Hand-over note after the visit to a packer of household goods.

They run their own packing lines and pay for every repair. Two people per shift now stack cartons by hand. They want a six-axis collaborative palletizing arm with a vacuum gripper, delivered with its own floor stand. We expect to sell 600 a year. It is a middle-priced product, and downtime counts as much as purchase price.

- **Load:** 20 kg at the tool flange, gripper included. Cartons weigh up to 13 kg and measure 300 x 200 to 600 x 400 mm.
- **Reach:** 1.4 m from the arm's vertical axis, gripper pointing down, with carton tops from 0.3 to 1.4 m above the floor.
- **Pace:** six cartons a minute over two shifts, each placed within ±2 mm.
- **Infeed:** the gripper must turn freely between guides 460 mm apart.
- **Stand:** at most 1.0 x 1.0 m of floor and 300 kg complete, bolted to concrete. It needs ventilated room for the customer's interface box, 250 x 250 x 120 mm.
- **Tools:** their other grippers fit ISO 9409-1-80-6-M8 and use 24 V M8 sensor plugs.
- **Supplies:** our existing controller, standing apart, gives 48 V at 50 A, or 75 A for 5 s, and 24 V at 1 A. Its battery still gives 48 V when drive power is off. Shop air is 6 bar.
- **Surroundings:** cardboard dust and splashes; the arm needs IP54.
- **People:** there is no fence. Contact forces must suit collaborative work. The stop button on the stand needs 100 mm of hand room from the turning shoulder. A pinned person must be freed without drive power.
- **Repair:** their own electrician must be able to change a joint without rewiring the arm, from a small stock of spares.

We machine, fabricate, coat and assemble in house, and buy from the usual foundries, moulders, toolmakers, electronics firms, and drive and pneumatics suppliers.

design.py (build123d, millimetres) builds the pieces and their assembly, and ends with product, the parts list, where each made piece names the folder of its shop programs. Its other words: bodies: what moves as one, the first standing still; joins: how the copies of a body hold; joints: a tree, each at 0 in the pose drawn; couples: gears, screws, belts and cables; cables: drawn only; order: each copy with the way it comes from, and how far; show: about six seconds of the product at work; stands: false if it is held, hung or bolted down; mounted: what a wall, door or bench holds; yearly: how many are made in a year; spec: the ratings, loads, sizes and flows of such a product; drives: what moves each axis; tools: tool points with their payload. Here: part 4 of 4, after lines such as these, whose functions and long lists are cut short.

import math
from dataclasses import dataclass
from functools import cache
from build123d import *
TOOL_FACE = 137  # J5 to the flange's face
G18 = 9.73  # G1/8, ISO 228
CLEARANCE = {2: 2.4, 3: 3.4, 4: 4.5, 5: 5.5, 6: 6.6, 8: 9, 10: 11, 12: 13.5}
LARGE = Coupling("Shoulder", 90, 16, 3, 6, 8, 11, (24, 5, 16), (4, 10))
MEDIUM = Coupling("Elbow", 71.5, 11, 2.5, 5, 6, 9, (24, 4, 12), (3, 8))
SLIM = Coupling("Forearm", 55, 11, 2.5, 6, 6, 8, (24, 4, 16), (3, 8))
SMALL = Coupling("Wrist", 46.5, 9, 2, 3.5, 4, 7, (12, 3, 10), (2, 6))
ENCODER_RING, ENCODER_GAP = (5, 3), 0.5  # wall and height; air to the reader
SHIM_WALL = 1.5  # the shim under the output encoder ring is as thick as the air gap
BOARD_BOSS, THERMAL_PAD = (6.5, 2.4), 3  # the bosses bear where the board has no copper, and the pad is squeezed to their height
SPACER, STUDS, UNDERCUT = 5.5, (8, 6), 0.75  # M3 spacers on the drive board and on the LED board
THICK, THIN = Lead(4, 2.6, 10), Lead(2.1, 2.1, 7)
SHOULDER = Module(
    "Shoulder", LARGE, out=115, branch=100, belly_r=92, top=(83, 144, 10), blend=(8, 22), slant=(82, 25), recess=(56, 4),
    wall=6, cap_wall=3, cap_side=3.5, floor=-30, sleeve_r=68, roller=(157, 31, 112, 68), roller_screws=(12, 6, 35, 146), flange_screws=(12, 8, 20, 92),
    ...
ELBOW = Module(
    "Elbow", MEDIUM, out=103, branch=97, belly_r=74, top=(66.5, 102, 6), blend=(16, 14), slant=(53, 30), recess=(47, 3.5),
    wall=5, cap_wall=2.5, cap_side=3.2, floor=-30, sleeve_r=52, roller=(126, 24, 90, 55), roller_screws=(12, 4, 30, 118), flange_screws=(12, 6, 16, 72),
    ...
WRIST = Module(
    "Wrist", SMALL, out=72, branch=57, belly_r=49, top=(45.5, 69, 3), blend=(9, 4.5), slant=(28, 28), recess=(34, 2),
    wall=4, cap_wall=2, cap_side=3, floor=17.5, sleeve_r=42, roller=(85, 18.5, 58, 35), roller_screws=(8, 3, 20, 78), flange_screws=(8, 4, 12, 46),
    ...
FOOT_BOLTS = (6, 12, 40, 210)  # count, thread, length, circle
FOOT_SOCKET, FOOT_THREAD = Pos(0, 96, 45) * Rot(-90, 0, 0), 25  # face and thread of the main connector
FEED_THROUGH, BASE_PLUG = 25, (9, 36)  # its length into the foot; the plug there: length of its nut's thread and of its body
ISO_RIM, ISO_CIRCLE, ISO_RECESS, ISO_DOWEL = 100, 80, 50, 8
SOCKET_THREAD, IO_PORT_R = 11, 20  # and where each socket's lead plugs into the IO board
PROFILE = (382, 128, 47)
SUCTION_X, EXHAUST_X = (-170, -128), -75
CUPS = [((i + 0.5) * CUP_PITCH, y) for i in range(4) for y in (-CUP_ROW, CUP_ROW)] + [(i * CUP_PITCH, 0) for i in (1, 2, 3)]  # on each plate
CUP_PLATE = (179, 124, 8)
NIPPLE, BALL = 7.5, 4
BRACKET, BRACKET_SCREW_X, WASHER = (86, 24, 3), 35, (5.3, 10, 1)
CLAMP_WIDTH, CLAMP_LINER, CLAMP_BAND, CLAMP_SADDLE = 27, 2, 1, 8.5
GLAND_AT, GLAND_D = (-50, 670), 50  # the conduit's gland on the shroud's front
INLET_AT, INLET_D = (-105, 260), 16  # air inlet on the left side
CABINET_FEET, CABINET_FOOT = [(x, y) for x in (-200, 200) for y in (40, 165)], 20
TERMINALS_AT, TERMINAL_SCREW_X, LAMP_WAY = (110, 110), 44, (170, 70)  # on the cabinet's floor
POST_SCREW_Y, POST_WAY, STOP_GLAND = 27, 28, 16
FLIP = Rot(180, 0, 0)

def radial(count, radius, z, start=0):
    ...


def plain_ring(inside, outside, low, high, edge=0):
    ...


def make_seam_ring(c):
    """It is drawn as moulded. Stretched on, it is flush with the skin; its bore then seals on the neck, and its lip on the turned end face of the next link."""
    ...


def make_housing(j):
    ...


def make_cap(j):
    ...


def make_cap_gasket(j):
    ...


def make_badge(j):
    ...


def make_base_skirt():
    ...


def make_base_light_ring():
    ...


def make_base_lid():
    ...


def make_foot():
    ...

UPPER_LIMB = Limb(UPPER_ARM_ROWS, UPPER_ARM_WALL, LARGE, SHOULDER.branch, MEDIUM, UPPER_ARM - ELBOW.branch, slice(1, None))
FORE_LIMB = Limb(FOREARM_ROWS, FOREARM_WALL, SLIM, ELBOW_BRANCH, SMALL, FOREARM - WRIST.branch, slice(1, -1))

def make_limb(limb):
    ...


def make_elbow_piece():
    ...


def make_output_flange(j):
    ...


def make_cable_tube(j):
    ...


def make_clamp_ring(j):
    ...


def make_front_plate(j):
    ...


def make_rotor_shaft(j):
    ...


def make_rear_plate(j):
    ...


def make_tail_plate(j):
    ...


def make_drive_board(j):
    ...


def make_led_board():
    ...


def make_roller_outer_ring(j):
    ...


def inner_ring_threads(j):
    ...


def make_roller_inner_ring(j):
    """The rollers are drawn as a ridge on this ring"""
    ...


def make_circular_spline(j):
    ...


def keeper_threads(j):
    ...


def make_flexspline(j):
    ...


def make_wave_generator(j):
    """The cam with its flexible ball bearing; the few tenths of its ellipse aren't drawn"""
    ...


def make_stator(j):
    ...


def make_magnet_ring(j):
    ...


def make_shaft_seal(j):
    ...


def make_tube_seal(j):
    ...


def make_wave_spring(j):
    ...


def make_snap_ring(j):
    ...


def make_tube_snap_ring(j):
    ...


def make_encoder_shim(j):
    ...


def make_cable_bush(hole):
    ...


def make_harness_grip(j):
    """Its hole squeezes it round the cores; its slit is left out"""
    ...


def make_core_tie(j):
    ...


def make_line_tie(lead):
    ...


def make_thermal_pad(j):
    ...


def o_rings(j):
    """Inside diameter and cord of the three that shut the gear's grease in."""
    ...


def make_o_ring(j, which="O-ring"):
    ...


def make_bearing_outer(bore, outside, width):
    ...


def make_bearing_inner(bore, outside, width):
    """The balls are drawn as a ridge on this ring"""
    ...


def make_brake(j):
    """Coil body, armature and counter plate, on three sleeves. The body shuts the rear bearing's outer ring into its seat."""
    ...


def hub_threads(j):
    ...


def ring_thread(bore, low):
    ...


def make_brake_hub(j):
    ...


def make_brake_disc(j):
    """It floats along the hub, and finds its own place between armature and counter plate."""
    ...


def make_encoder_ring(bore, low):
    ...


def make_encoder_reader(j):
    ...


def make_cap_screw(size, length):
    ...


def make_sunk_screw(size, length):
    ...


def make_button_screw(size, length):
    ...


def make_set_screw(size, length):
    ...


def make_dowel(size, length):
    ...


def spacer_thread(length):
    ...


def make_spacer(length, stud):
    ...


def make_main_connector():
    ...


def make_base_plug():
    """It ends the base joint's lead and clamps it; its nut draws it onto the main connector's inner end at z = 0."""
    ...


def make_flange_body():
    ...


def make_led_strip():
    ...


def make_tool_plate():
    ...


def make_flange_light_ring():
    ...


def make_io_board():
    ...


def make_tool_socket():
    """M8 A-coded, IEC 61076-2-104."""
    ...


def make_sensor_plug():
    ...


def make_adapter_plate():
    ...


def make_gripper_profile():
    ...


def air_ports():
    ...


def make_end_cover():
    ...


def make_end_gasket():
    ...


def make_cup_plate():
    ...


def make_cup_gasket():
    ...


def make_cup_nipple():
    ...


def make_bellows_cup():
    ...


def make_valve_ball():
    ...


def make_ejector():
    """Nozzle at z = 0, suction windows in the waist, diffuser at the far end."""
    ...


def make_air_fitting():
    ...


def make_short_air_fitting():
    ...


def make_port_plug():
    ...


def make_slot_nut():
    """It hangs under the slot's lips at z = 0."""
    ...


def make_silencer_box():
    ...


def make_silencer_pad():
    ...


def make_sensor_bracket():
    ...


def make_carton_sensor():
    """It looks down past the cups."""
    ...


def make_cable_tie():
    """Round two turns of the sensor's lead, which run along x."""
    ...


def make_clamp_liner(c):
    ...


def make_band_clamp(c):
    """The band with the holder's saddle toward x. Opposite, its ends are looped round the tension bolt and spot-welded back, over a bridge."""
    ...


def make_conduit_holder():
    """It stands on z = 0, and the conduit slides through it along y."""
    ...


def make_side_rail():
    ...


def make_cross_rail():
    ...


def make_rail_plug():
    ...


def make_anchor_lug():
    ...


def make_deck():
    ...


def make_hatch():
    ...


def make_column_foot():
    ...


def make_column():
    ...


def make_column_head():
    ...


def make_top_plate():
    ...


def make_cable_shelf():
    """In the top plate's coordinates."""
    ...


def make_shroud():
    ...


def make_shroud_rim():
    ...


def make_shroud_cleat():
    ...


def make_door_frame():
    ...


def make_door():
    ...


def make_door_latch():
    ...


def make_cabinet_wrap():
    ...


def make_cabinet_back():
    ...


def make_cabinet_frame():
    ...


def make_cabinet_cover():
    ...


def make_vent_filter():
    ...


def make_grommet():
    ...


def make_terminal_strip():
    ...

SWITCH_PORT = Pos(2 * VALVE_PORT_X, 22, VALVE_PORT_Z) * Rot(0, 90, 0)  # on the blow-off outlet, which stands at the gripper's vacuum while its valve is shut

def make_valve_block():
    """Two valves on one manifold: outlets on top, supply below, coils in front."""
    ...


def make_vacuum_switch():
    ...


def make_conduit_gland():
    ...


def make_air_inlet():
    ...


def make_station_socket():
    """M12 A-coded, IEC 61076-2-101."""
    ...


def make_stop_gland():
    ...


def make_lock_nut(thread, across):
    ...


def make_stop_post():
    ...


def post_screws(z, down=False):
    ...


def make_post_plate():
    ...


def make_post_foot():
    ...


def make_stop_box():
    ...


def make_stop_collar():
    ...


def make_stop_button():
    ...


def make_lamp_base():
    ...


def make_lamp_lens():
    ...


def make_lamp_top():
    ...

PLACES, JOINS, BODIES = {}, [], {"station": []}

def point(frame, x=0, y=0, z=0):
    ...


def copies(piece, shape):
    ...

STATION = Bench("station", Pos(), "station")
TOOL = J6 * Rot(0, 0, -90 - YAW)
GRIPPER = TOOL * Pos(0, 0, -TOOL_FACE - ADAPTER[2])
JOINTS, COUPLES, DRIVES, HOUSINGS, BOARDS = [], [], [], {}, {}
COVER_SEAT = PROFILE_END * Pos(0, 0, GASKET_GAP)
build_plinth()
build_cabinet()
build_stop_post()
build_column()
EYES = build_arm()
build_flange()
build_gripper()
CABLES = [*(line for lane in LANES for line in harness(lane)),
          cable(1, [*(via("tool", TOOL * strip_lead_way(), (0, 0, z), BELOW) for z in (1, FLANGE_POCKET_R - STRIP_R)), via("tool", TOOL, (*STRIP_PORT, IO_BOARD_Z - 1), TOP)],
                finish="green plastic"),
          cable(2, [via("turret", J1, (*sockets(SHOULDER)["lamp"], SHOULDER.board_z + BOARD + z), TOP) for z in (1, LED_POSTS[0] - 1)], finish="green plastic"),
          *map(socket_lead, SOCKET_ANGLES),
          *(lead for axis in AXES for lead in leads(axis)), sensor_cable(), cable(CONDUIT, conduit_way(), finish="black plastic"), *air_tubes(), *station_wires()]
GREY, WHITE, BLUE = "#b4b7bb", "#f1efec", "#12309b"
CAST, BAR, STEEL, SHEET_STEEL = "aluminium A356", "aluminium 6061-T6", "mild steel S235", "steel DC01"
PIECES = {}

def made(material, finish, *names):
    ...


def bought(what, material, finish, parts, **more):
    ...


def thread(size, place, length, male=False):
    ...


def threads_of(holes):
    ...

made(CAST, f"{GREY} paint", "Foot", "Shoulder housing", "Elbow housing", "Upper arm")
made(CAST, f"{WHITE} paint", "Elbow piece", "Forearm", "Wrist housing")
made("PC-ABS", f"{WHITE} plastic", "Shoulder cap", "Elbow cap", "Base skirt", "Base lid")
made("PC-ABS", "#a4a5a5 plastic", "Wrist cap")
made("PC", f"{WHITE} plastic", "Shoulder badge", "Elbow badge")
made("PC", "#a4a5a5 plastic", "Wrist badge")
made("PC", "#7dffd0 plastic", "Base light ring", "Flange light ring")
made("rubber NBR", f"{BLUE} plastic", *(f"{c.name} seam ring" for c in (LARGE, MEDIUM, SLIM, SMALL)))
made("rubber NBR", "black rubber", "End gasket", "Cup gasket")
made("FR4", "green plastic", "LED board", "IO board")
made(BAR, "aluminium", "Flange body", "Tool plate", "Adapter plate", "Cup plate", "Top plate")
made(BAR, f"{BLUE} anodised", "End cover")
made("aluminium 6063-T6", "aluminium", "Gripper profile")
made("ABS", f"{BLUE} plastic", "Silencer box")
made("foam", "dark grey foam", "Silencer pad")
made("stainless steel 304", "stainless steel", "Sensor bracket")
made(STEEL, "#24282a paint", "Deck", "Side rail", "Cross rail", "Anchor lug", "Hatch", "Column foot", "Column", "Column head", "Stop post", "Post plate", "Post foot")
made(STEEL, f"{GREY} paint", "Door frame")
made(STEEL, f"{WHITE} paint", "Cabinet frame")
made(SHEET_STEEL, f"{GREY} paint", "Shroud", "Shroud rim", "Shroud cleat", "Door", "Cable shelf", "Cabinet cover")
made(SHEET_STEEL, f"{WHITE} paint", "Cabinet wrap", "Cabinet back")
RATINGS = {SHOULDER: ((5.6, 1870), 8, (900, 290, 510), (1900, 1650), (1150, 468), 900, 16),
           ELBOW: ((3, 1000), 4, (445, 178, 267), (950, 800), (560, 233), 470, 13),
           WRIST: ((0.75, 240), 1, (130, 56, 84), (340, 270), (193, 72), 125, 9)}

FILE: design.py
for j, (motor, brake, gear_g, roller_g, motor_g, brake_g, ring_g) in RATINGS.items():
    n = j.name
    made("steel C45", "blackened steel", f"{n} output flange", f"{n} clamp ring")
    made("alloy steel 42CrMo4", "bright steel", f"{n} rotor shaft")
    made("steel C45", "bright steel", f"{n} cable tube")
    made(BAR, "aluminium", f"{n} front plate", f"{n} rear plate", f"{n} tail plate")
    made("FR4", "green plastic", f"{n} drive board")
    made("foam", "light grey foam", f"{n} cap gasket")
    bought("strain wave reducer, high-torque hollow cup set {}, {} to 1, {} N m".format(*j.gear), "alloy steel", "bright steel",
           dict(zip((f"{n} circular spline", f"{n} flexspline", f"{n} wave generator"), gear_g)))
    bought(f"sealed crossed roller output bearing {j.cup[2]} x {j.roller[0]} x {j.roller[1]}, grooved face", "bearing steel", "bright steel",
           dict(zip((f"{n} crossed roller outer ring", f"{n} crossed roller inner ring"), roller_g)))
    PIECES[f"{n} flexspline"]["threads"] = threads_of(keeper_threads(j))
    PIECES[f"{n} crossed roller inner ring"]["threads"] = threads_of(inner_ring_threads(j))
    name = f"frameless torque motor {j.motor[0]} x {j.motor[1]}, 48 V {motor[1]} W, {motor[0]} N m, wound for 3200 rpm, with thermistor"
    bought(name, "laminated silicon steel and copper", "copper", {f"{n} stator": motor_g[0]})
    bought(name, "steel ring with neodymium magnets", "nickel", {f"{n} rotor": motor_g[1]})
    bought(f"hollow spring-applied brake {brake} N m, 48 V, floating disc", "steel", "blackened steel", {f"{n} brake": brake_g - brake_g // 12, f"{n} brake disc": brake_g // 20})
    bought(f"hexagon brake hub, bore {j.journal[0]}", "steel", "blackened steel", {f"{n} brake hub": round(2.3 * j.journal[0] - 23)}, threads=threads_of(hub_threads(j)))
    for use, shaft, size in (("snap ring", j.journal[0], j.snap), ("tube snap ring", j.tube[0], j.tube_snap)):
        bought(f"snap ring SW {shaft} for a shaft", "spring steel", "blackened steel", {f"{n} {use}": round(shaft * size[1] * size[2] / 42, 1)}, flexible=True)
    bought(f"precision shim ring {j.tube[0]} x {j.tube[0] + 2 * SHIM_WALL:g} x {ENCODER_GAP}, from a set of 0.1 to 1 in steps of 0.05", "stainless steel", "stainless steel",
           {f"{n} encoder shim": round(j.tube[0] / 50, 1)})
    bought("push-mount cable tie, 2.5 wide, for a 3 mm hole", "PA6", "black plastic", {f"{n} core tie": 0.3, f"Line tie {j.leads[1].line}": 0.2}, flexible=True)
    bought("self-adhesive thermal gap pad {} x {} x {}, 6 W/mK".format(*j.bridge[1:], THERMAL_PAD), "silicone rubber", "grey rubber", {f"{n} thermal pad": round(j.bridge[1] * j.bridge[2] / 110)})
    bought(f"split three-hole cable grommet for a {j.tube_bore:g} mm hole", "rubber EPDM", "black rubber", {f"{n} harness grip": round(j.tube_bore ** 2 / 400, 1)})
    for use, size, play, share in (("rotor", j.rotor_bearing, "C3", 1), ("tail", j.tail_bearing, "CN", 0.25)):
        bought("thin section bearing {} x {} x {}, radial, clearance {}".format(*size, play), "bearing steel", "bright steel",
               {f"{n} {use} bearing {ring} ring": ring_g * share for ring in ("inner", "outer")})
    bought(f"rotary shaft seal {j.track} x {j.seal[0]} x {j.seal[1]}, type A, nbr", "rubber NBR", "black rubber", {f"{n} shaft seal": j.seal[1]})
    bought(f"thin lip sealing ring G {j.tube[0]} x {j.journal[1]} x {j.tube[3]}", "rubber NBR", "green rubber", {f"{n} tube seal": j.tube[3] - 2})
    bought(f"wave spring washer for a {j.journal[2]} mm bearing, {j.spring[2]} N", "spring steel", "blackened steel", {f"{n} wave spring": round(ring_g / 30, 1)}, flexible=True)
    name = f"dual magnetic encoder, 17 and 20 bit absolute, bore {j.tube[0]}"
    for use, bore, low, share in (("motor", j.journal[0], j.motor_ring, 1), ("output", j.tube[0], j.output_ring, 0.7)):
        bought(name, "steel with a magnetic rim", "blackened steel", {f"{n} {use} encoder ring": round(ring_g * share)}, threads=threads_of(ring_thread(bore, low)))
    bought(name, "FR4", "blue plastic", {f"{n} encoder reader": 1.5 * ring_g})
    PIECES.update({f"{n} {use}": {"bought": "ORING {:g}x{:g}".format(*size)} for use, size in o_rings(j).items()})
for c in (LARGE, MEDIUM, SLIM):
    bought(f"lined T-bolt band clamp {2 * c.r:g} with saddle", "stainless steel", "stainless steel", {f"{c.name} band clamp": 90 + round(c.r)},
           threads=[thread(6, radial(1, c.r + CLAMP_SADDLE, 0)[0], CLAMP_SADDLE - CLAMP_LINER)])
    bought(f"lined T-bolt band clamp {2 * c.r:g} with saddle", "rubber EPDM", "black rubber", {f"{c.name} clamp liner": round(c.r / 2)})
# The arm's cap screws are class 12.9 and its other screws 10.9; all in metal, and the spacers, go in with threadlocker.
for name in PLACES:
    kind, _, size = name.rpartition(" ")
    if standard := {"Cap screw": "ISO4762", "Sunk screw": "ISO10642", "Button screw": "ISO7380", "Set screw": "ISO4026", "Dowel": "ISO2338"}.get(kind):
        PIECES[name] = {"bought": f"{standard} {size}"}  # a dowel is m6 in a reamed hole, and both are drawn at their nominal size
    if kind == "Cable bush":
        bought(f"flanged insulating bush for a {size} mm hole", "PA6", "white plastic", {name: 0.4})
    if kind == "Spacer":
        length, stud = map(int, size[3:].split("+"))
        bought(f"male-female hexagon standoff M3 x {length} + {stud}, 5.5 across flats, brass", "brass", "brass", {name: round(0.223 * length, 2)},
               threads=[thread(3, Pos(0, 0, -UNDERCUT), stud - UNDERCUT, True), thread(3, Pos(0, 0, length), spacer_thread(length))])
for name in ("Cap screw M5x20", "Cap screw M5x10", "Button screw M3x16", "Button screw M6x12"):
    PIECES[name]["finish"] = "zinc steel"
PORT = [thread(G18, Pos(), 6, True)]
bought("circular hybrid feed-through connector, two 48 V 80 A contacts, earth and ten signal pins, panel M25", "brass", "nickel", {"Main connector": 130},
       threads=[thread(FOOT_THREAD, Pos(), FEED_THROUGH, True)])
bought("circular hybrid cable plug with cable clamp, two 48 V 80 A contacts and ten signal pins, nut M25", "brass", "nickel", {"Base plug": 80},
       threads=[thread(FOOT_THREAD, Pos(0, 0, BASE_PLUG[0]), BASE_PLUG[0])])
bought("circular connector M8 A, 4 pins, panel, 30 V, 3 A", "brass", "nickel", {"Tool socket": 7}, threads=[thread(SOCKET_THREAD, Pos(), 10, True), {**thread(8, Pos(0, 0, 5), 6), "pitch": 1}])
bought("moulded cable plug M8 A, 4 pins, straight", "pvc", "black plastic", {"Sensor plug": 8}, threads=[{**thread(8, Pos(0, 0, 5), 6, True), "pitch": 1}])
bought("bellows suction cup 40 mm, 2.5 folds, G1/8 male, 42 N", "brass", "nickel", {"Cup nipple": 7}, threads=[thread(G18, FLIP, NIPPLE, True)])
bought("bellows suction cup 40 mm, 2.5 folds, G1/8 male, 42 N", "silicone rubber", "#0b9e6a plastic", {"Bellows cup": 10})
bought("multistage vacuum ejector cartridge 20 x 100, 200 Nl/min", "aluminium", "aluminium", {"Ejector": 45})
bought("push-in pneumatic fitting G1/8, 8 mm tube, slim, 10 bar", "brass", "nickel", {"Air fitting": 16}, threads=PORT)
bought("push-in pneumatic fitting G1/8, 6 mm tube, short, 10 bar", "brass", "brass", {"Short air fitting": 8}, threads=PORT)
bought("sealing screw plug G1/8", "brass", "nickel", {"Port plug": 6}, threads=PORT)
bought("T-slot nut for profile, slot 6, M5, steel", "steel", "zinc steel", {"Slot nut": 5}, threads=[thread(5, Pos(0, 0, 0.9), 5)])
bought("electronic vacuum switch 24 V, -1 to 0 bar, proof 8 bar, G1/8", "brass", "nickel", {"Vacuum switch": 30}, threads=PORT)
bought("photoelectric diffuse sensor 24 V, 31 x 20 x 11, holes at 25.4", "PBT", "black plastic", {"Carton sensor": 20})
bought("self-adhesive COB LED strip, green, 5 mm wide, 24 V 1.2 W", "silicone", "#dcfff0 plastic", {"Flange LED strip": 3})
bought("conduit holder for NW 36 corrugated conduit", "PA6", "black plastic", {"Conduit holder": 35})
bought("conduit gland M50 for NW 36", "PA6", "black plastic", {"Conduit gland": 45}, threads=[thread(GLAND_D, Pos(), 12, True)])
bought("lock nut M50 x 1.5", "PA6", "black plastic", {"Lock nut M50": 7}, threads=[thread(GLAND_D, FLIP, 5)])
bought("push-in bulkhead union M16, 8 mm tube, 10 bar", "brass", "nickel", {"Air inlet": 35}, threads=[thread(INLET_D, Pos(), 20, True)])
bought("circular connector M12 A, 12 pins, panel, 30 V, 1.5 A", "brass", "nickel", {"Station socket": 18}, threads=[thread(INLET_D, Pos(), 9, True)])
bought("cable gland M16 x 1.5 for a 5 mm cable", "PA6", "black plastic", {"Stop gland": 6}, threads=[thread(STOP_GLAND, Pos(), 8, True)])
bought("lock nut M16 x 1.5", "brass", "nickel", {"Lock nut M16": 6}, threads=[thread(INLET_D, FLIP, 5)])
bought("manifold with two pneumatic solenoid valves 24 V DC 3 W: a 3/2 open at rest, a vacuum-tight 2/2 closed at rest", "aluminium", "aluminium", {"Solenoid valve block": 480},
       threads=[thread(G18, SWITCH_PORT, 8)])
bought("terminal strip, 12 ways, 24 V", "PA6", "grey plastic", {"Terminal strip": 90}, threads=[thread(4, Pos(x, 0) * FLIP, 10) for x in (-TERMINAL_SCREW_X, TERMINAL_SCREW_X)])
bought("snap-in flush slide latch 28 x 46", "ABS", f"{WHITE} plastic", {"Door latch": 10})
bought("snap-in louvred vent filter 140 x 104", "ABS", "light grey plastic", {"Vent filter": 90})
bought("open rubber grommet for a 20 mm hole", "rubber", "black rubber", {"Grommet": 2})
bought("ribbed plug for box section 150 x 75", "HDPE", "black plastic", {"Rail plug": 55})
bought("steel spacer sleeve 20 x 6.6 x 20", "steel", "blackened steel", {"Cabinet foot": 44})
STOP, SIGNAL = "emergency stop station, 40 mm head, twist release, 2 NC", "LED signal tower 24 V 2 W, one tier, green, 52 mm"
bought(STOP, "PC", "#2b2b2b plastic", {"Emergency stop box": 150},
       threads=[thread(STOP_GLAND, FLIP, 15), *(thread(4, place, 9) for place in post_screws(0, True))])  # the M4 are brass inserts
bought(STOP, "PC", "yellow plastic", {"Emergency stop collar": 10})
bought(STOP, "PC", "red plastic", {"Emergency stop button": 20})
bought(SIGNAL, "ABS", "black plastic", {"Signal lamp base": 70}, threads=[thread(8, Pos(), 8, True)])
bought(SIGNAL, "PC", "#dcfff0 plastic", {"Signal lamp lens": 40})
bought(SIGNAL, "ABS", "black plastic", {"Signal lamp top": 30})
bought("cable tie 2.5 x 100, cut short", "PA6", "black plastic", {"Cable tie": 0.2}, flexible=True)
PIECES["Washer M5"] = {"bought": "ISO7089 M5"}
PIECES["Valve ball"] = {"bought": f"BALL {BALL}", "rattles": True}

if __name__ == "__main__":
    assembly = Compound(children=[
        *copies("Deck", make_deck()),  # Deck
        *copies("Side rail", make_side_rail()),  # Side rail
        *copies("Cross rail", make_cross_rail()),  # Cross rail
        *copies("Anchor lug", make_anchor_lug()),  # Anchor lug
        *copies("Rail plug", make_rail_plug()),  # Rail plug
        *copies("Hatch", make_hatch()),  # Hatch
        *copies("Button screw M6x12", make_button_screw(6, 12)),  # Button screw M6x12
        *copies("Signal lamp base", make_lamp_base()),  # Signal lamp base
        *copies("Signal lamp lens", make_lamp_lens()),  # Signal lamp lens
        *copies("Signal lamp top", make_lamp_top()),  # Signal lamp top
        *copies("Cabinet wrap", make_cabinet_wrap()),  # Cabinet wrap
        *copies("Cabinet frame", make_cabinet_frame()),  # Cabinet frame
        *copies("Vent filter", make_vent_filter()),  # Vent filter
        *copies("Grommet", make_grommet()),  # Grommet
        *copies("Station socket", make_station_socket()),  # Station socket
        *copies("Lock nut M16", make_lock_nut(INLET_D, 22)),  # Lock nut M16
        *copies("Terminal strip", make_terminal_strip()),  # Terminal strip
        *copies("Button screw M4x10", make_button_screw(4, 10)),  # Button screw M4x10
        *copies("Cabinet foot", plain_ring(CLEARANCE[6], CABINET_FOOT, 0, CABINET_FOOT)),  # Cabinet foot
        *copies("Cap screw M6x30", make_cap_screw(6, 30)),  # Cap screw M6x30
        *copies("Cabinet cover", make_cabinet_cover()),  # Cabinet cover
        *copies("Button screw M4x6", make_button_screw(4, 6)),  # Button screw M4x6
        *copies("Cabinet back", make_cabinet_back()),  # Cabinet back
        *copies("Column foot", make_column_foot()),  # Column foot
        *copies("Column", make_column()),  # Column
        *copies("Column head", make_column_head()),  # Column head
        *copies("Cap screw M10x30", make_cap_screw(10, 30)),  # Cap screw M10x30
        *copies("Shroud", make_shroud()),  # Shroud
        *copies("Door frame", make_door_frame()),  # Door frame
        *copies("Shroud cleat", make_shroud_cleat()),  # Shroud cleat
        *copies("Shroud rim", make_shroud_rim()),  # Shroud rim
        *copies("Conduit gland", make_conduit_gland()),  # Conduit gland
        *copies("Lock nut M50", make_lock_nut(GLAND_D, 60)),  # Lock nut M50
        *copies("Air inlet", make_air_inlet()),  # Air inlet
        *copies("Post plate", make_post_plate()),  # Post plate
        *copies("Stop post", make_stop_post()),  # Stop post
        *copies("Post foot", make_post_foot()),  # Post foot
        *copies("Emergency stop box", make_stop_box()),  # Emergency stop box
        *copies("Emergency stop collar", make_stop_collar()),  # Emergency stop collar
        *copies("Emergency stop button", make_stop_button()),  # Emergency stop button
        *copies("Stop gland", make_stop_gland()),  # Stop gland
        *copies("Button screw M4x12", make_button_screw(4, 12)),  # Button screw M4x12
        *copies("Solenoid valve block", make_valve_block()),  # Solenoid valve block
        *copies("Vacuum switch", make_vacuum_switch()),  # Vacuum switch
        *copies("Cap screw M4x16", make_cap_screw(4, 16)),  # Cap screw M4x16
        *copies("Door", make_door()),  # Door
        *copies("Door latch", make_door_latch()),  # Door latch
        *copies("Top plate", make_top_plate()),  # Top plate
        *copies("Cap screw M12x25", make_cap_screw(12, 25)),  # Cap screw M12x25
        *copies("Cable shelf", make_cable_shelf()),  # Cable shelf
        *copies("Dowel 8x20", make_dowel(8, 20)),  # Dowel 8x20
        *copies("Foot", make_foot()),  # Foot
        *copies("Cap screw M12x40", make_cap_screw(12, 40)),  # Cap screw M12x40
        *copies("Main connector", make_main_connector()),  # Main connector
        *copies("Base plug", make_base_plug()),  # Base plug
        *copies("Dowel 4x10", make_dowel(4, 10)),  # Dowel 4x10
        *copies("Shoulder housing", make_housing(SHOULDER)),  # Shoulder housing
        *copies("Shoulder stator", make_stator(SHOULDER)),  # Shoulder stator
        *copies("Shoulder front plate", make_front_plate(SHOULDER)),  # Shoulder front plate
        *copies("Shoulder shaft seal", make_shaft_seal(SHOULDER)),  # Shoulder shaft seal
        *copies("Shoulder front O-ring", make_o_ring(SHOULDER, "front O-ring")),  # Shoulder front O-ring
        *copies("Shoulder rotor shaft", make_rotor_shaft(SHOULDER)),  # Shoulder rotor shaft
        *copies("Shoulder tube seal", make_tube_seal(SHOULDER)),  # Shoulder tube seal
        *copies("Shoulder rotor", make_magnet_ring(SHOULDER)),  # Shoulder rotor
        *copies("Shoulder rotor bearing inner ring", make_bearing_inner(*SHOULDER.rotor_bearing)),  # Shoulder rotor bearing inner ring
        *copies("Shoulder rotor bearing outer ring", make_bearing_outer(*SHOULDER.rotor_bearing)),  # Shoulder rotor bearing outer ring
        *copies("Shoulder wave spring", make_wave_spring(SHOULDER)),  # Shoulder wave spring
        *copies("Shoulder wave generator", make_wave_generator(SHOULDER)),  # Shoulder wave generator
        *copies("Shoulder flexspline", make_flexspline(SHOULDER)),  # Shoulder flexspline
        *copies("Dowel 6x20", make_dowel(6, 20)),  # Dowel 6x20
        *copies("Shoulder clamp ring", make_clamp_ring(SHOULDER)),  # Shoulder clamp ring
        *copies("Shoulder circular spline", make_circular_spline(SHOULDER)),  # Shoulder circular spline
        *copies("Shoulder rear plate", make_rear_plate(SHOULDER)),  # Shoulder rear plate
        *copies("Cable bush 5", make_cable_bush(5)),  # Cable bush 5
        *copies("Shoulder snap ring", make_snap_ring(SHOULDER)),  # Shoulder snap ring
        *copies("Shoulder brake hub", make_brake_hub(SHOULDER)),  # Shoulder brake hub
        *copies("Set screw M4x4", make_set_screw(4, 4)),  # Set screw M4x4
        *copies("Shoulder brake", make_brake(SHOULDER)),  # Shoulder brake
        *copies("Shoulder brake disc", make_brake_disc(SHOULDER)),  # Shoulder brake disc
        *copies("Cap screw M3x35", make_cap_screw(3, 35)),  # Cap screw M3x35
        *copies("Shoulder crossed roller inner ring", make_roller_inner_ring(SHOULDER)),  # Shoulder crossed roller inner ring
        *copies("Shoulder crossed roller outer ring", make_roller_outer_ring(SHOULDER)),  # Shoulder crossed roller outer ring
        *copies("Shoulder bearing O-ring", make_o_ring(SHOULDER, "bearing O-ring")),  # Shoulder bearing O-ring
        *copies("Cap screw M6x35", make_cap_screw(6, 35)),  # Cap screw M6x35
        *copies("Shoulder output flange", make_output_flange(SHOULDER)),  # Shoulder output flange
        *copies("Shoulder O-ring", make_o_ring(SHOULDER)),  # Shoulder O-ring
        *copies("Shoulder cable tube", make_cable_tube(SHOULDER)),  # Shoulder cable tube
        *copies("Cap screw M8x20", make_cap_screw(8, 20)),  # Cap screw M8x20
        *copies("Shoulder motor encoder ring", make_encoder_ring(SHOULDER.journal[0], SHOULDER.motor_ring)),  # Shoulder motor encoder ring
        *copies("Set screw M2x4", make_set_screw(2, 4)),  # Set screw M2x4
        *copies("Shoulder encoder reader", make_encoder_reader(SHOULDER)),  # Shoulder encoder reader
        *copies("Shoulder tube snap ring", make_tube_snap_ring(SHOULDER)),  # Shoulder tube snap ring
        *copies("Shoulder encoder shim", make_encoder_shim(SHOULDER)),  # Shoulder encoder shim
        *copies("Cap screw M2x6", make_cap_screw(2, 6)),  # Cap screw M2x6
        *copies("Shoulder output encoder ring", make_encoder_ring(SHOULDER.tube[0], SHOULDER.output_ring)),  # Shoulder output encoder ring
        *copies("Shoulder tail plate", make_tail_plate(SHOULDER)),  # Shoulder tail plate
        *copies("Shoulder tail bearing inner ring", make_bearing_inner(*SHOULDER.tail_bearing)),  # Shoulder tail bearing inner ring
        *copies("Shoulder tail bearing outer ring", make_bearing_outer(*SHOULDER.tail_bearing)),  # Shoulder tail bearing outer ring
        *copies("Shoulder thermal pad", make_thermal_pad(SHOULDER)),  # Shoulder thermal pad
        *copies("Button screw M3x10", make_button_screw(3, 10)),  # Button screw M3x10
        *copies("Cable bush 21", make_cable_bush(21)),  # Cable bush 21
        *copies("Shoulder drive board", make_drive_board(SHOULDER)),  # Shoulder drive board
        *copies("Shoulder harness grip", make_harness_grip(SHOULDER)),  # Shoulder harness grip
        *copies("Shoulder core tie", make_core_tie(SHOULDER)),  # Shoulder core tie
        *copies("Line tie 2.6", make_line_tie(THICK)),  # Line tie 2.6
        *copies("Sunk screw M5x16", make_sunk_screw(5, 16)),  # Sunk screw M5x16
        *copies("Shoulder seam ring", make_seam_ring(LARGE)),  # Shoulder seam ring
        *copies("Upper arm", make_limb(UPPER_LIMB)),  # Upper arm
        *copies("Shoulder band clamp", make_band_clamp(LARGE)),  # Shoulder band clamp
        *copies("Shoulder clamp liner", make_clamp_liner(LARGE)),  # Shoulder clamp liner
        *copies("Conduit holder", make_conduit_holder()),  # Conduit holder
        *copies("Button screw M6x8", make_button_screw(6, 8)),  # Button screw M6x8
        *copies("Elbow band clamp", make_band_clamp(MEDIUM)),  # Elbow band clamp
        *copies("Elbow clamp liner", make_clamp_liner(MEDIUM)),  # Elbow clamp liner
        *copies("Elbow housing", make_housing(ELBOW)),  # Elbow housing
        *copies("Elbow stator", make_stator(ELBOW)),  # Elbow stator
        *copies("Elbow front plate", make_front_plate(ELBOW)),  # Elbow front plate
        *copies("Elbow shaft seal", make_shaft_seal(ELBOW)),  # Elbow shaft seal
        *copies("Elbow front O-ring", make_o_ring(ELBOW, "front O-ring")),  # Elbow front O-ring
        *copies("Elbow rotor shaft", make_rotor_shaft(ELBOW)),  # Elbow rotor shaft
        *copies("Elbow tube seal", make_tube_seal(ELBOW)),  # Elbow tube seal
        *copies("Elbow rotor", make_magnet_ring(ELBOW)),  # Elbow rotor
        *copies("Elbow rotor bearing inner ring", make_bearing_inner(*ELBOW.rotor_bearing)),  # Elbow rotor bearing inner ring
        *copies("Elbow rotor bearing outer ring", make_bearing_outer(*ELBOW.rotor_bearing)),  # Elbow rotor bearing outer ring
        *copies("Elbow wave spring", make_wave_spring(ELBOW)),  # Elbow wave spring
        *copies("Elbow wave generator", make_wave_generator(ELBOW)),  # Elbow wave generator
        *copies("Elbow flexspline", make_flexspline(ELBOW)),  # Elbow flexspline
        *copies("Dowel 5x16", make_dowel(5, 16)),  # Dowel 5x16
        *copies("Elbow clamp ring", make_clamp_ring(ELBOW)),  # Elbow clamp ring
        *copies("Elbow circular spline", make_circular_spline(ELBOW)),  # Elbow circular spline
        *copies("Cap screw M5x30", make_cap_screw(5, 30)),  # Cap screw M5x30
        *copies("Elbow rear plate", make_rear_plate(ELBOW)),  # Elbow rear plate
        *copies("Elbow snap ring", make_snap_ring(ELBOW)),  # Elbow snap ring
        *copies("Elbow brake hub", make_brake_hub(ELBOW)),  # Elbow brake hub
        *copies("Elbow brake", make_brake(ELBOW)),  # Elbow brake
        *copies("Elbow brake disc", make_brake_disc(ELBOW)),  # Elbow brake disc
        *copies("Cap screw M3x30", make_cap_screw(3, 30)),  # Cap screw M3x30
        *copies("Elbow crossed roller inner ring", make_roller_inner_ring(ELBOW)),  # Elbow crossed roller inner ring
        *copies("Elbow crossed roller outer ring", make_roller_outer_ring(ELBOW)),  # Elbow crossed roller outer ring
        *copies("Elbow bearing O-ring", make_o_ring(ELBOW, "bearing O-ring")),  # Elbow bearing O-ring
        *copies("Cap screw M8x25", make_cap_screw(8, 25)),  # Cap screw M8x25
        *copies("Cap screw M4x30", make_cap_screw(4, 30)),  # Cap screw M4x30
        *copies("Elbow output flange", make_output_flange(ELBOW)),  # Elbow output flange
        *copies("Elbow O-ring", make_o_ring(ELBOW)),  # Elbow O-ring
        *copies("Elbow cable tube", make_cable_tube(ELBOW)),  # Elbow cable tube
        *copies("Cap screw M6x16", make_cap_screw(6, 16)),  # Cap screw M6x16
        *copies("Elbow motor encoder ring", make_encoder_ring(ELBOW.journal[0], ELBOW.motor_ring)),  # Elbow motor encoder ring
        *copies("Elbow encoder reader", make_encoder_reader(ELBOW)),  # Elbow encoder reader
        *copies("Elbow tube snap ring", make_tube_snap_ring(ELBOW)),  # Elbow tube snap ring
        *copies("Elbow encoder shim", make_encoder_shim(ELBOW)),  # Elbow encoder shim
        *copies("Elbow output encoder ring", make_encoder_ring(ELBOW.tube[0], ELBOW.output_ring)),  # Elbow output encoder ring
        *copies("Elbow tail plate", make_tail_plate(ELBOW)),  # Elbow tail plate
        *copies("Elbow tail bearing inner ring", make_bearing_inner(*ELBOW.tail_bearing)),  # Elbow tail bearing inner ring
        *copies("Elbow tail bearing outer ring", make_bearing_outer(*ELBOW.tail_bearing)),  # Elbow tail bearing outer ring
        *copies("Elbow thermal pad", make_thermal_pad(ELBOW)),  # Elbow thermal pad
        *copies("Cable bush 14", make_cable_bush(14)),  # Cable bush 14
        *copies("Elbow drive board", make_drive_board(ELBOW)),  # Elbow drive board
        *copies("Elbow harness grip", make_harness_grip(ELBOW)),  # Elbow harness grip
        *copies("Elbow core tie", make_core_tie(ELBOW)),  # Elbow core tie
        *copies("Dowel 3x8", make_dowel(3, 8)),  # Dowel 3x8
        *copies("Sunk screw M4x12", make_sunk_screw(4, 12)),  # Sunk screw M4x12
        *copies("Elbow seam ring", make_seam_ring(MEDIUM)),  # Elbow seam ring
        *copies("Elbow piece", make_elbow_piece()),  # Elbow piece
        *copies("Forearm", make_limb(FORE_LIMB)),  # Forearm
        *copies("Sunk screw M4x16", make_sunk_screw(4, 16)),  # Sunk screw M4x16
        *copies("Forearm seam ring", make_seam_ring(SLIM)),  # Forearm seam ring
        *copies("Forearm band clamp", make_band_clamp(SLIM)),  # Forearm band clamp
        *copies("Forearm clamp liner", make_clamp_liner(SLIM)),  # Forearm clamp liner
        *copies("Wrist housing", make_housing(WRIST)),  # Wrist housing
        *copies("Wrist stator", make_stator(WRIST)),  # Wrist stator
        *copies("Wrist front plate", make_front_plate(WRIST)),  # Wrist front plate
        *copies("Wrist shaft seal", make_shaft_seal(WRIST)),  # Wrist shaft seal
        *copies("Wrist front O-ring", make_o_ring(WRIST, "front O-ring")),  # Wrist front O-ring
        *copies("Wrist rotor shaft", make_rotor_shaft(WRIST)),  # Wrist rotor shaft
        *copies("Wrist tube seal", make_tube_seal(WRIST)),  # Wrist tube seal
        *copies("Wrist rotor", make_magnet_ring(WRIST)),  # Wrist rotor
        *copies("Wrist rotor bearing inner ring", make_bearing_inner(*WRIST.rotor_bearing)),  # Wrist rotor bearing inner ring
        *copies("Wrist rotor bearing outer ring", make_bearing_outer(*WRIST.rotor_bearing)),  # Wrist rotor bearing outer ring
        *copies("Wrist wave spring", make_wave_spring(WRIST)),  # Wrist wave spring
        *copies("Wrist wave generator", make_wave_generator(WRIST)),  # Wrist wave generator
        *copies("Wrist flexspline", make_flexspline(WRIST)),  # Wrist flexspline
        *copies("Dowel 3x10", make_dowel(3, 10)),  # Dowel 3x10
        *copies("Wrist clamp ring", make_clamp_ring(WRIST)),  # Wrist clamp ring
        *copies("Cap screw M2x8", make_cap_screw(2, 8)),  # Cap screw M2x8
        *copies("Wrist circular spline", make_circular_spline(WRIST)),  # Wrist circular spline
        *copies("Cap screw M3x16", make_cap_screw(3, 16)),  # Cap screw M3x16
        *copies("Wrist rear plate", make_rear_plate(WRIST)),  # Wrist rear plate
        *copies("Cap screw M3x12", make_cap_screw(3, 12)),  # Cap screw M3x12
        *copies("Wrist snap ring", make_snap_ring(WRIST)),  # Wrist snap ring
        *copies("Wrist brake hub", make_brake_hub(WRIST)),  # Wrist brake hub
        *copies("Set screw M3x4", make_set_screw(3, 4)),  # Set screw M3x4
        *copies("Wrist brake", make_brake(WRIST)),  # Wrist brake
        *copies("Wrist brake disc", make_brake_disc(WRIST)),  # Wrist brake disc
        *copies("Cap screw M3x20", make_cap_screw(3, 20)),  # Cap screw M3x20
        *copies("Wrist crossed roller inner ring", make_roller_inner_ring(WRIST)),  # Wrist crossed roller inner ring
        *copies("Wrist crossed roller outer ring", make_roller_outer_ring(WRIST)),  # Wrist crossed roller outer ring
        *copies("Wrist bearing O-ring", make_o_ring(WRIST, "bearing O-ring")),  # Wrist bearing O-ring
        *copies("Cap screw M5x16", make_cap_screw(5, 16)),  # Cap screw M5x16
        *copies("Wrist output flange", make_output_flange(WRIST)),  # Wrist output flange
        *copies("Wrist O-ring", make_o_ring(WRIST)),  # Wrist O-ring
        *copies("Wrist cable tube", make_cable_tube(WRIST)),  # Wrist cable tube
        *copies("Cap screw M4x12", make_cap_screw(4, 12)),  # Cap screw M4x12
        *copies("Wrist motor encoder ring", make_encoder_ring(WRIST.journal[0], WRIST.motor_ring)),  # Wrist motor encoder ring
        *copies("Wrist encoder reader", make_encoder_reader(WRIST)),  # Wrist encoder reader

        *copies("Wrist tube snap ring", make_tube_snap_ring(WRIST)),  # Wrist tube snap ring
        *copies("Wrist encoder shim", make_encoder_shim(WRIST)),  # Wrist encoder shim
        *copies("Wrist output encoder ring", make_encoder_ring(WRIST.tube[0], WRIST.output_ring)),  # Wrist output encoder ring
        *copies("Wrist tail plate", make_tail_plate(WRIST)),  # Wrist tail plate
        *copies("Wrist tail bearing inner ring", make_bearing_inner(*WRIST.tail_bearing)),  # Wrist tail bearing inner ring
        *copies("Wrist tail bearing outer ring", make_bearing_outer(*WRIST.tail_bearing)),  # Wrist tail bearing outer ring
        *copies("Wrist thermal pad", make_thermal_pad(WRIST)),  # Wrist thermal pad
        *copies("Cable bush 10", make_cable_bush(10)),  # Cable bush 10
        *copies("Wrist drive board", make_drive_board(WRIST)),  # Wrist drive board
        *copies("Wrist harness grip", make_harness_grip(WRIST)),  # Wrist harness grip
        *copies("Wrist core tie", make_core_tie(WRIST)),  # Wrist core tie
        *copies("Line tie 2.1", make_line_tie(THIN)),  # Line tie 2.1
        *copies("Dowel 2x6", make_dowel(2, 6)),  # Dowel 2x6
        *copies("Sunk screw M3x10", make_sunk_screw(3, 10)),  # Sunk screw M3x10
        *copies("Wrist seam ring", make_seam_ring(SMALL)),  # Wrist seam ring
        *copies("Tool plate", make_tool_plate()),  # Tool plate
        *copies("Flange LED strip", make_led_strip()),  # Flange LED strip
        *copies("IO board", make_io_board()),  # IO board
        *copies("Button screw M3x6", make_button_screw(3, 6)),  # Button screw M3x6
        *copies("Flange light ring", make_flange_light_ring()),  # Flange light ring
        *copies("Flange body", make_flange_body()),  # Flange body
        *copies("Cap screw M5x25", make_cap_screw(5, 25)),  # Cap screw M5x25
        *copies("Tool socket", make_tool_socket()),  # Tool socket
        *copies("Spacer M3x25+8", make_spacer(25, 8)),  # Spacer M3x25+8
        *copies("Shoulder cap gasket", make_cap_gasket(SHOULDER)),  # Shoulder cap gasket
        *copies("LED board", make_led_board()),  # LED board
        *copies("Spacer M3x7+6", make_spacer(7, 6)),  # Spacer M3x7+6
        *copies("Base skirt", make_base_skirt()),  # Base skirt
        *copies("Base light ring", make_base_light_ring()),  # Base light ring
        *copies("Base lid", make_base_lid()),  # Base lid
        *copies("Shoulder badge", make_badge(SHOULDER)),  # Shoulder badge
        *copies("Spacer M3x35+8", make_spacer(35, 8)),  # Spacer M3x35+8
        *copies("Shoulder cap", make_cap(SHOULDER)),  # Shoulder cap
        *copies("Spacer M3x18+8", make_spacer(18, 8)),  # Spacer M3x18+8
        *copies("Elbow cap gasket", make_cap_gasket(ELBOW)),  # Elbow cap gasket
        *copies("Elbow cap", make_cap(ELBOW)),  # Elbow cap
        *copies("Elbow badge", make_badge(ELBOW)),  # Elbow badge
        *copies("Spacer M3x6+8", make_spacer(6, 8)),  # Spacer M3x6+8
        *copies("Wrist cap gasket", make_cap_gasket(WRIST)),  # Wrist cap gasket
        *copies("Wrist cap", make_cap(WRIST)),  # Wrist cap
        *copies("Wrist badge", make_badge(WRIST)),  # Wrist badge
        *copies("Gripper profile", make_gripper_profile()),  # Gripper profile
        *copies("Ejector", make_ejector()),  # Ejector
        *copies("Slot nut", make_slot_nut()),  # Slot nut
        *copies("End gasket", make_end_gasket()),  # End gasket
        *copies("End cover", make_end_cover()),  # End cover
        *copies("Cap screw M5x20", make_cap_screw(5, 20)),  # Cap screw M5x20
        *copies("Air fitting", make_air_fitting()),  # Air fitting
        *copies("Short air fitting", make_short_air_fitting()),  # Short air fitting
        *copies("Port plug", make_port_plug()),  # Port plug
        *copies("Valve ball", make_valve_ball()),  # Valve ball
        *copies("Cup gasket", make_cup_gasket()),  # Cup gasket
        *copies("Cup plate", make_cup_plate()),  # Cup plate
        *copies("Cup nipple", make_cup_nipple()),  # Cup nipple
        *copies("Bellows cup", make_bellows_cup()),  # Bellows cup
        *copies("Silencer pad", make_silencer_pad()),  # Silencer pad
        *copies("Silencer box", make_silencer_box()),  # Silencer box
        *copies("Cap screw M5x8", make_cap_screw(5, 8)),  # Cap screw M5x8
        *copies("Sensor bracket", make_sensor_bracket()),  # Sensor bracket
        *copies("Washer M5", plain_ring(*WASHER[:2], 0, WASHER[2])),  # Washer M5
        *copies("Cap screw M5x10", make_cap_screw(5, 10)),  # Cap screw M5x10
        *copies("Carton sensor", make_carton_sensor()),  # Carton sensor
        *copies("Button screw M3x16", make_button_screw(3, 16)),  # Button screw M3x16
        *copies("Adapter plate", make_adapter_plate()),  # Adapter plate
        *copies("Dowel 8x16", make_dowel(8, 16)),  # Dowel 8x16
        *copies("Button screw M8x16", make_button_screw(8, 16)),  # Button screw M8x16
        *copies("Cap screw M5x12", make_cap_screw(5, 12)),  # Cap screw M5x12
        *copies("Sensor plug", make_sensor_plug()),  # Sensor plug
        *copies("Cable tie", make_cable_tie()),  # Cable tie
    ])

product = {
    "name": "Collaborative palletizing arm with vacuum gripper",
    "yearly": 600,
    "pieces": PIECES,
    "bodies": BODIES,
    "joins": JOINS,
    # The ranges are the bare arm's. On this station the controller's limits keep it off the column and within the conduit's slack
    "joints": JOINTS,
    "couples": COUPLES,
    # Rated and peak are the gears', and these are the largest that the housings take. The level, loaded arm asks 650 and 260 N m of shoulder and elbow;
    # their motors give 670 and 270 without end through a gear of 75 %. The controller keeps a cycle's mean under the gears' limits of 586 and 281 N m.
    "drives": DRIVES,
    "tools": [{"on": "Tool plate-1", "at": point(TOOL, z=-TOOL_FACE), "payload_kg": 20}],
    # Rails. 48 V, 50 A and 75 A for 5 s from the controller (left out), which fuses it, takes the braking energy and earths the foot through the main connector.
    # The harness is loose FEP cores from drive board to drive board: 6 mm2 on XT90 plugs to the shoulder and XT60 at the elbow, then, fused 15 A,
    # 1.5 mm2 on XT30; 1 A on the IO board. Between them runs a twisted line of 0.05 mm2 cores on JST GH plugs, ten up to the elbow and seven beyond:
    # the CAN bus, the two 24 V safe-torque-off channels, and a release core for each brake.
    # Each drive board makes 12 V, 0.6 A for its gate drivers and 3.3 V for its logic and encoder.
    # Motors: the board's bridge, 49, 36 and 10 A at peak torque, by the orange leads (4, 2.5 and 0.75 mm2); their thermistors by the white lead.
    # Brakes: 48 V, 0.2 A through three switches in series (channel A, channel B, processor), by the red lead. Encoders: the grey lead.
    # Brake release without drive power, ISO 10218-1: 48 V, 0.2 A from a battery in the controller, by one guarded hold-to-run button and one core for each joint.
    # It feeds that coil alone; a diode keeps it from the bridge, and both channels stay open. The arm is slung before shoulder or elbow is let go.
    # Base light: 12 V from the base joint's board, by the green lead. From the IO board: 24 V, 0.65 A for the flange light, the tool sockets and the carton sensor.
    # 24 V, 1 A from the controller by the station socket and the terminal strip: signal lamp, vacuum switch, both solenoid valves, and the stop button, in series
    # with the one on the controller's pendant. Each of its two contacts opens one 48 V contactor and one channel; either channel takes the torque off and sets the brakes.
    # Air, 6 bar: inlet, valves, two tubes in the conduit, end cover.
    # A lead is drawn with its return as one line
    "cables": CABLES,
    "order": STATION.steps,
    "stands": False,
    "mounted": [f"Anchor lug-{k}" for k in (1, 2, 3, 4)],
    "show": [{"move": {"shoulder": 3, "elbow": 17, "wrist 1": 20}, "seconds": 1.2},
             {"move": {"shoulder": -8, "elbow": -10, "wrist 1": -18}, "seconds": 1.2},
             {"move": {"base": -100, "shoulder": 25, "elbow": -35, "wrist 1": -10, "wrist 3": -90}, "seconds": 1.6},
             {"move": {"shoulder": 45, "elbow": -20, "wrist 1": 25}, "seconds": 1},
             {"move": {"base": -50, "shoulder": 5, "elbow": -25, "wrist 1": -20, "wrist 2": -30, "wrist 3": -30}, "seconds": 1},
             {"move": {"base": 0, "shoulder": 0, "elbow": 0, "wrist 1": 0, "wrist 2": 0, "wrist 3": 0}, "seconds": 1}],
    "spec": {"grams": 73000 + 5000 + 170000,  # the arm, and estimates for the gripper and for the column on its plinth
             "flows": [{"of": "air", "bar": 6, "in": point(GRIPPER * COVER_SEAT * air_ports()[0], z=2), "out": point(GRIPPER, EXHAUST_X, 0, -3), "bore": 2},
                       {"of": "air", "bar": 0.55, "in": point(GRIPPER, *CUPS[0], -PROFILE[2] - CUP_PLATE[2] - 6), "out": point(GRIPPER, EXHAUST_X, 0, -3)}],  # below the atmosphere
             "loads": [{"on": "Gripper profile-1", "newtons": 200, "way": [0, 0, -1]}],
             "volts": 48, "ip": 54, "mates": [["Tool plate-1", f"PCD {ISO_CIRCLE}"], ["Foot-1", f"PCD {FOOT_BOLTS[3]}"]]},
}
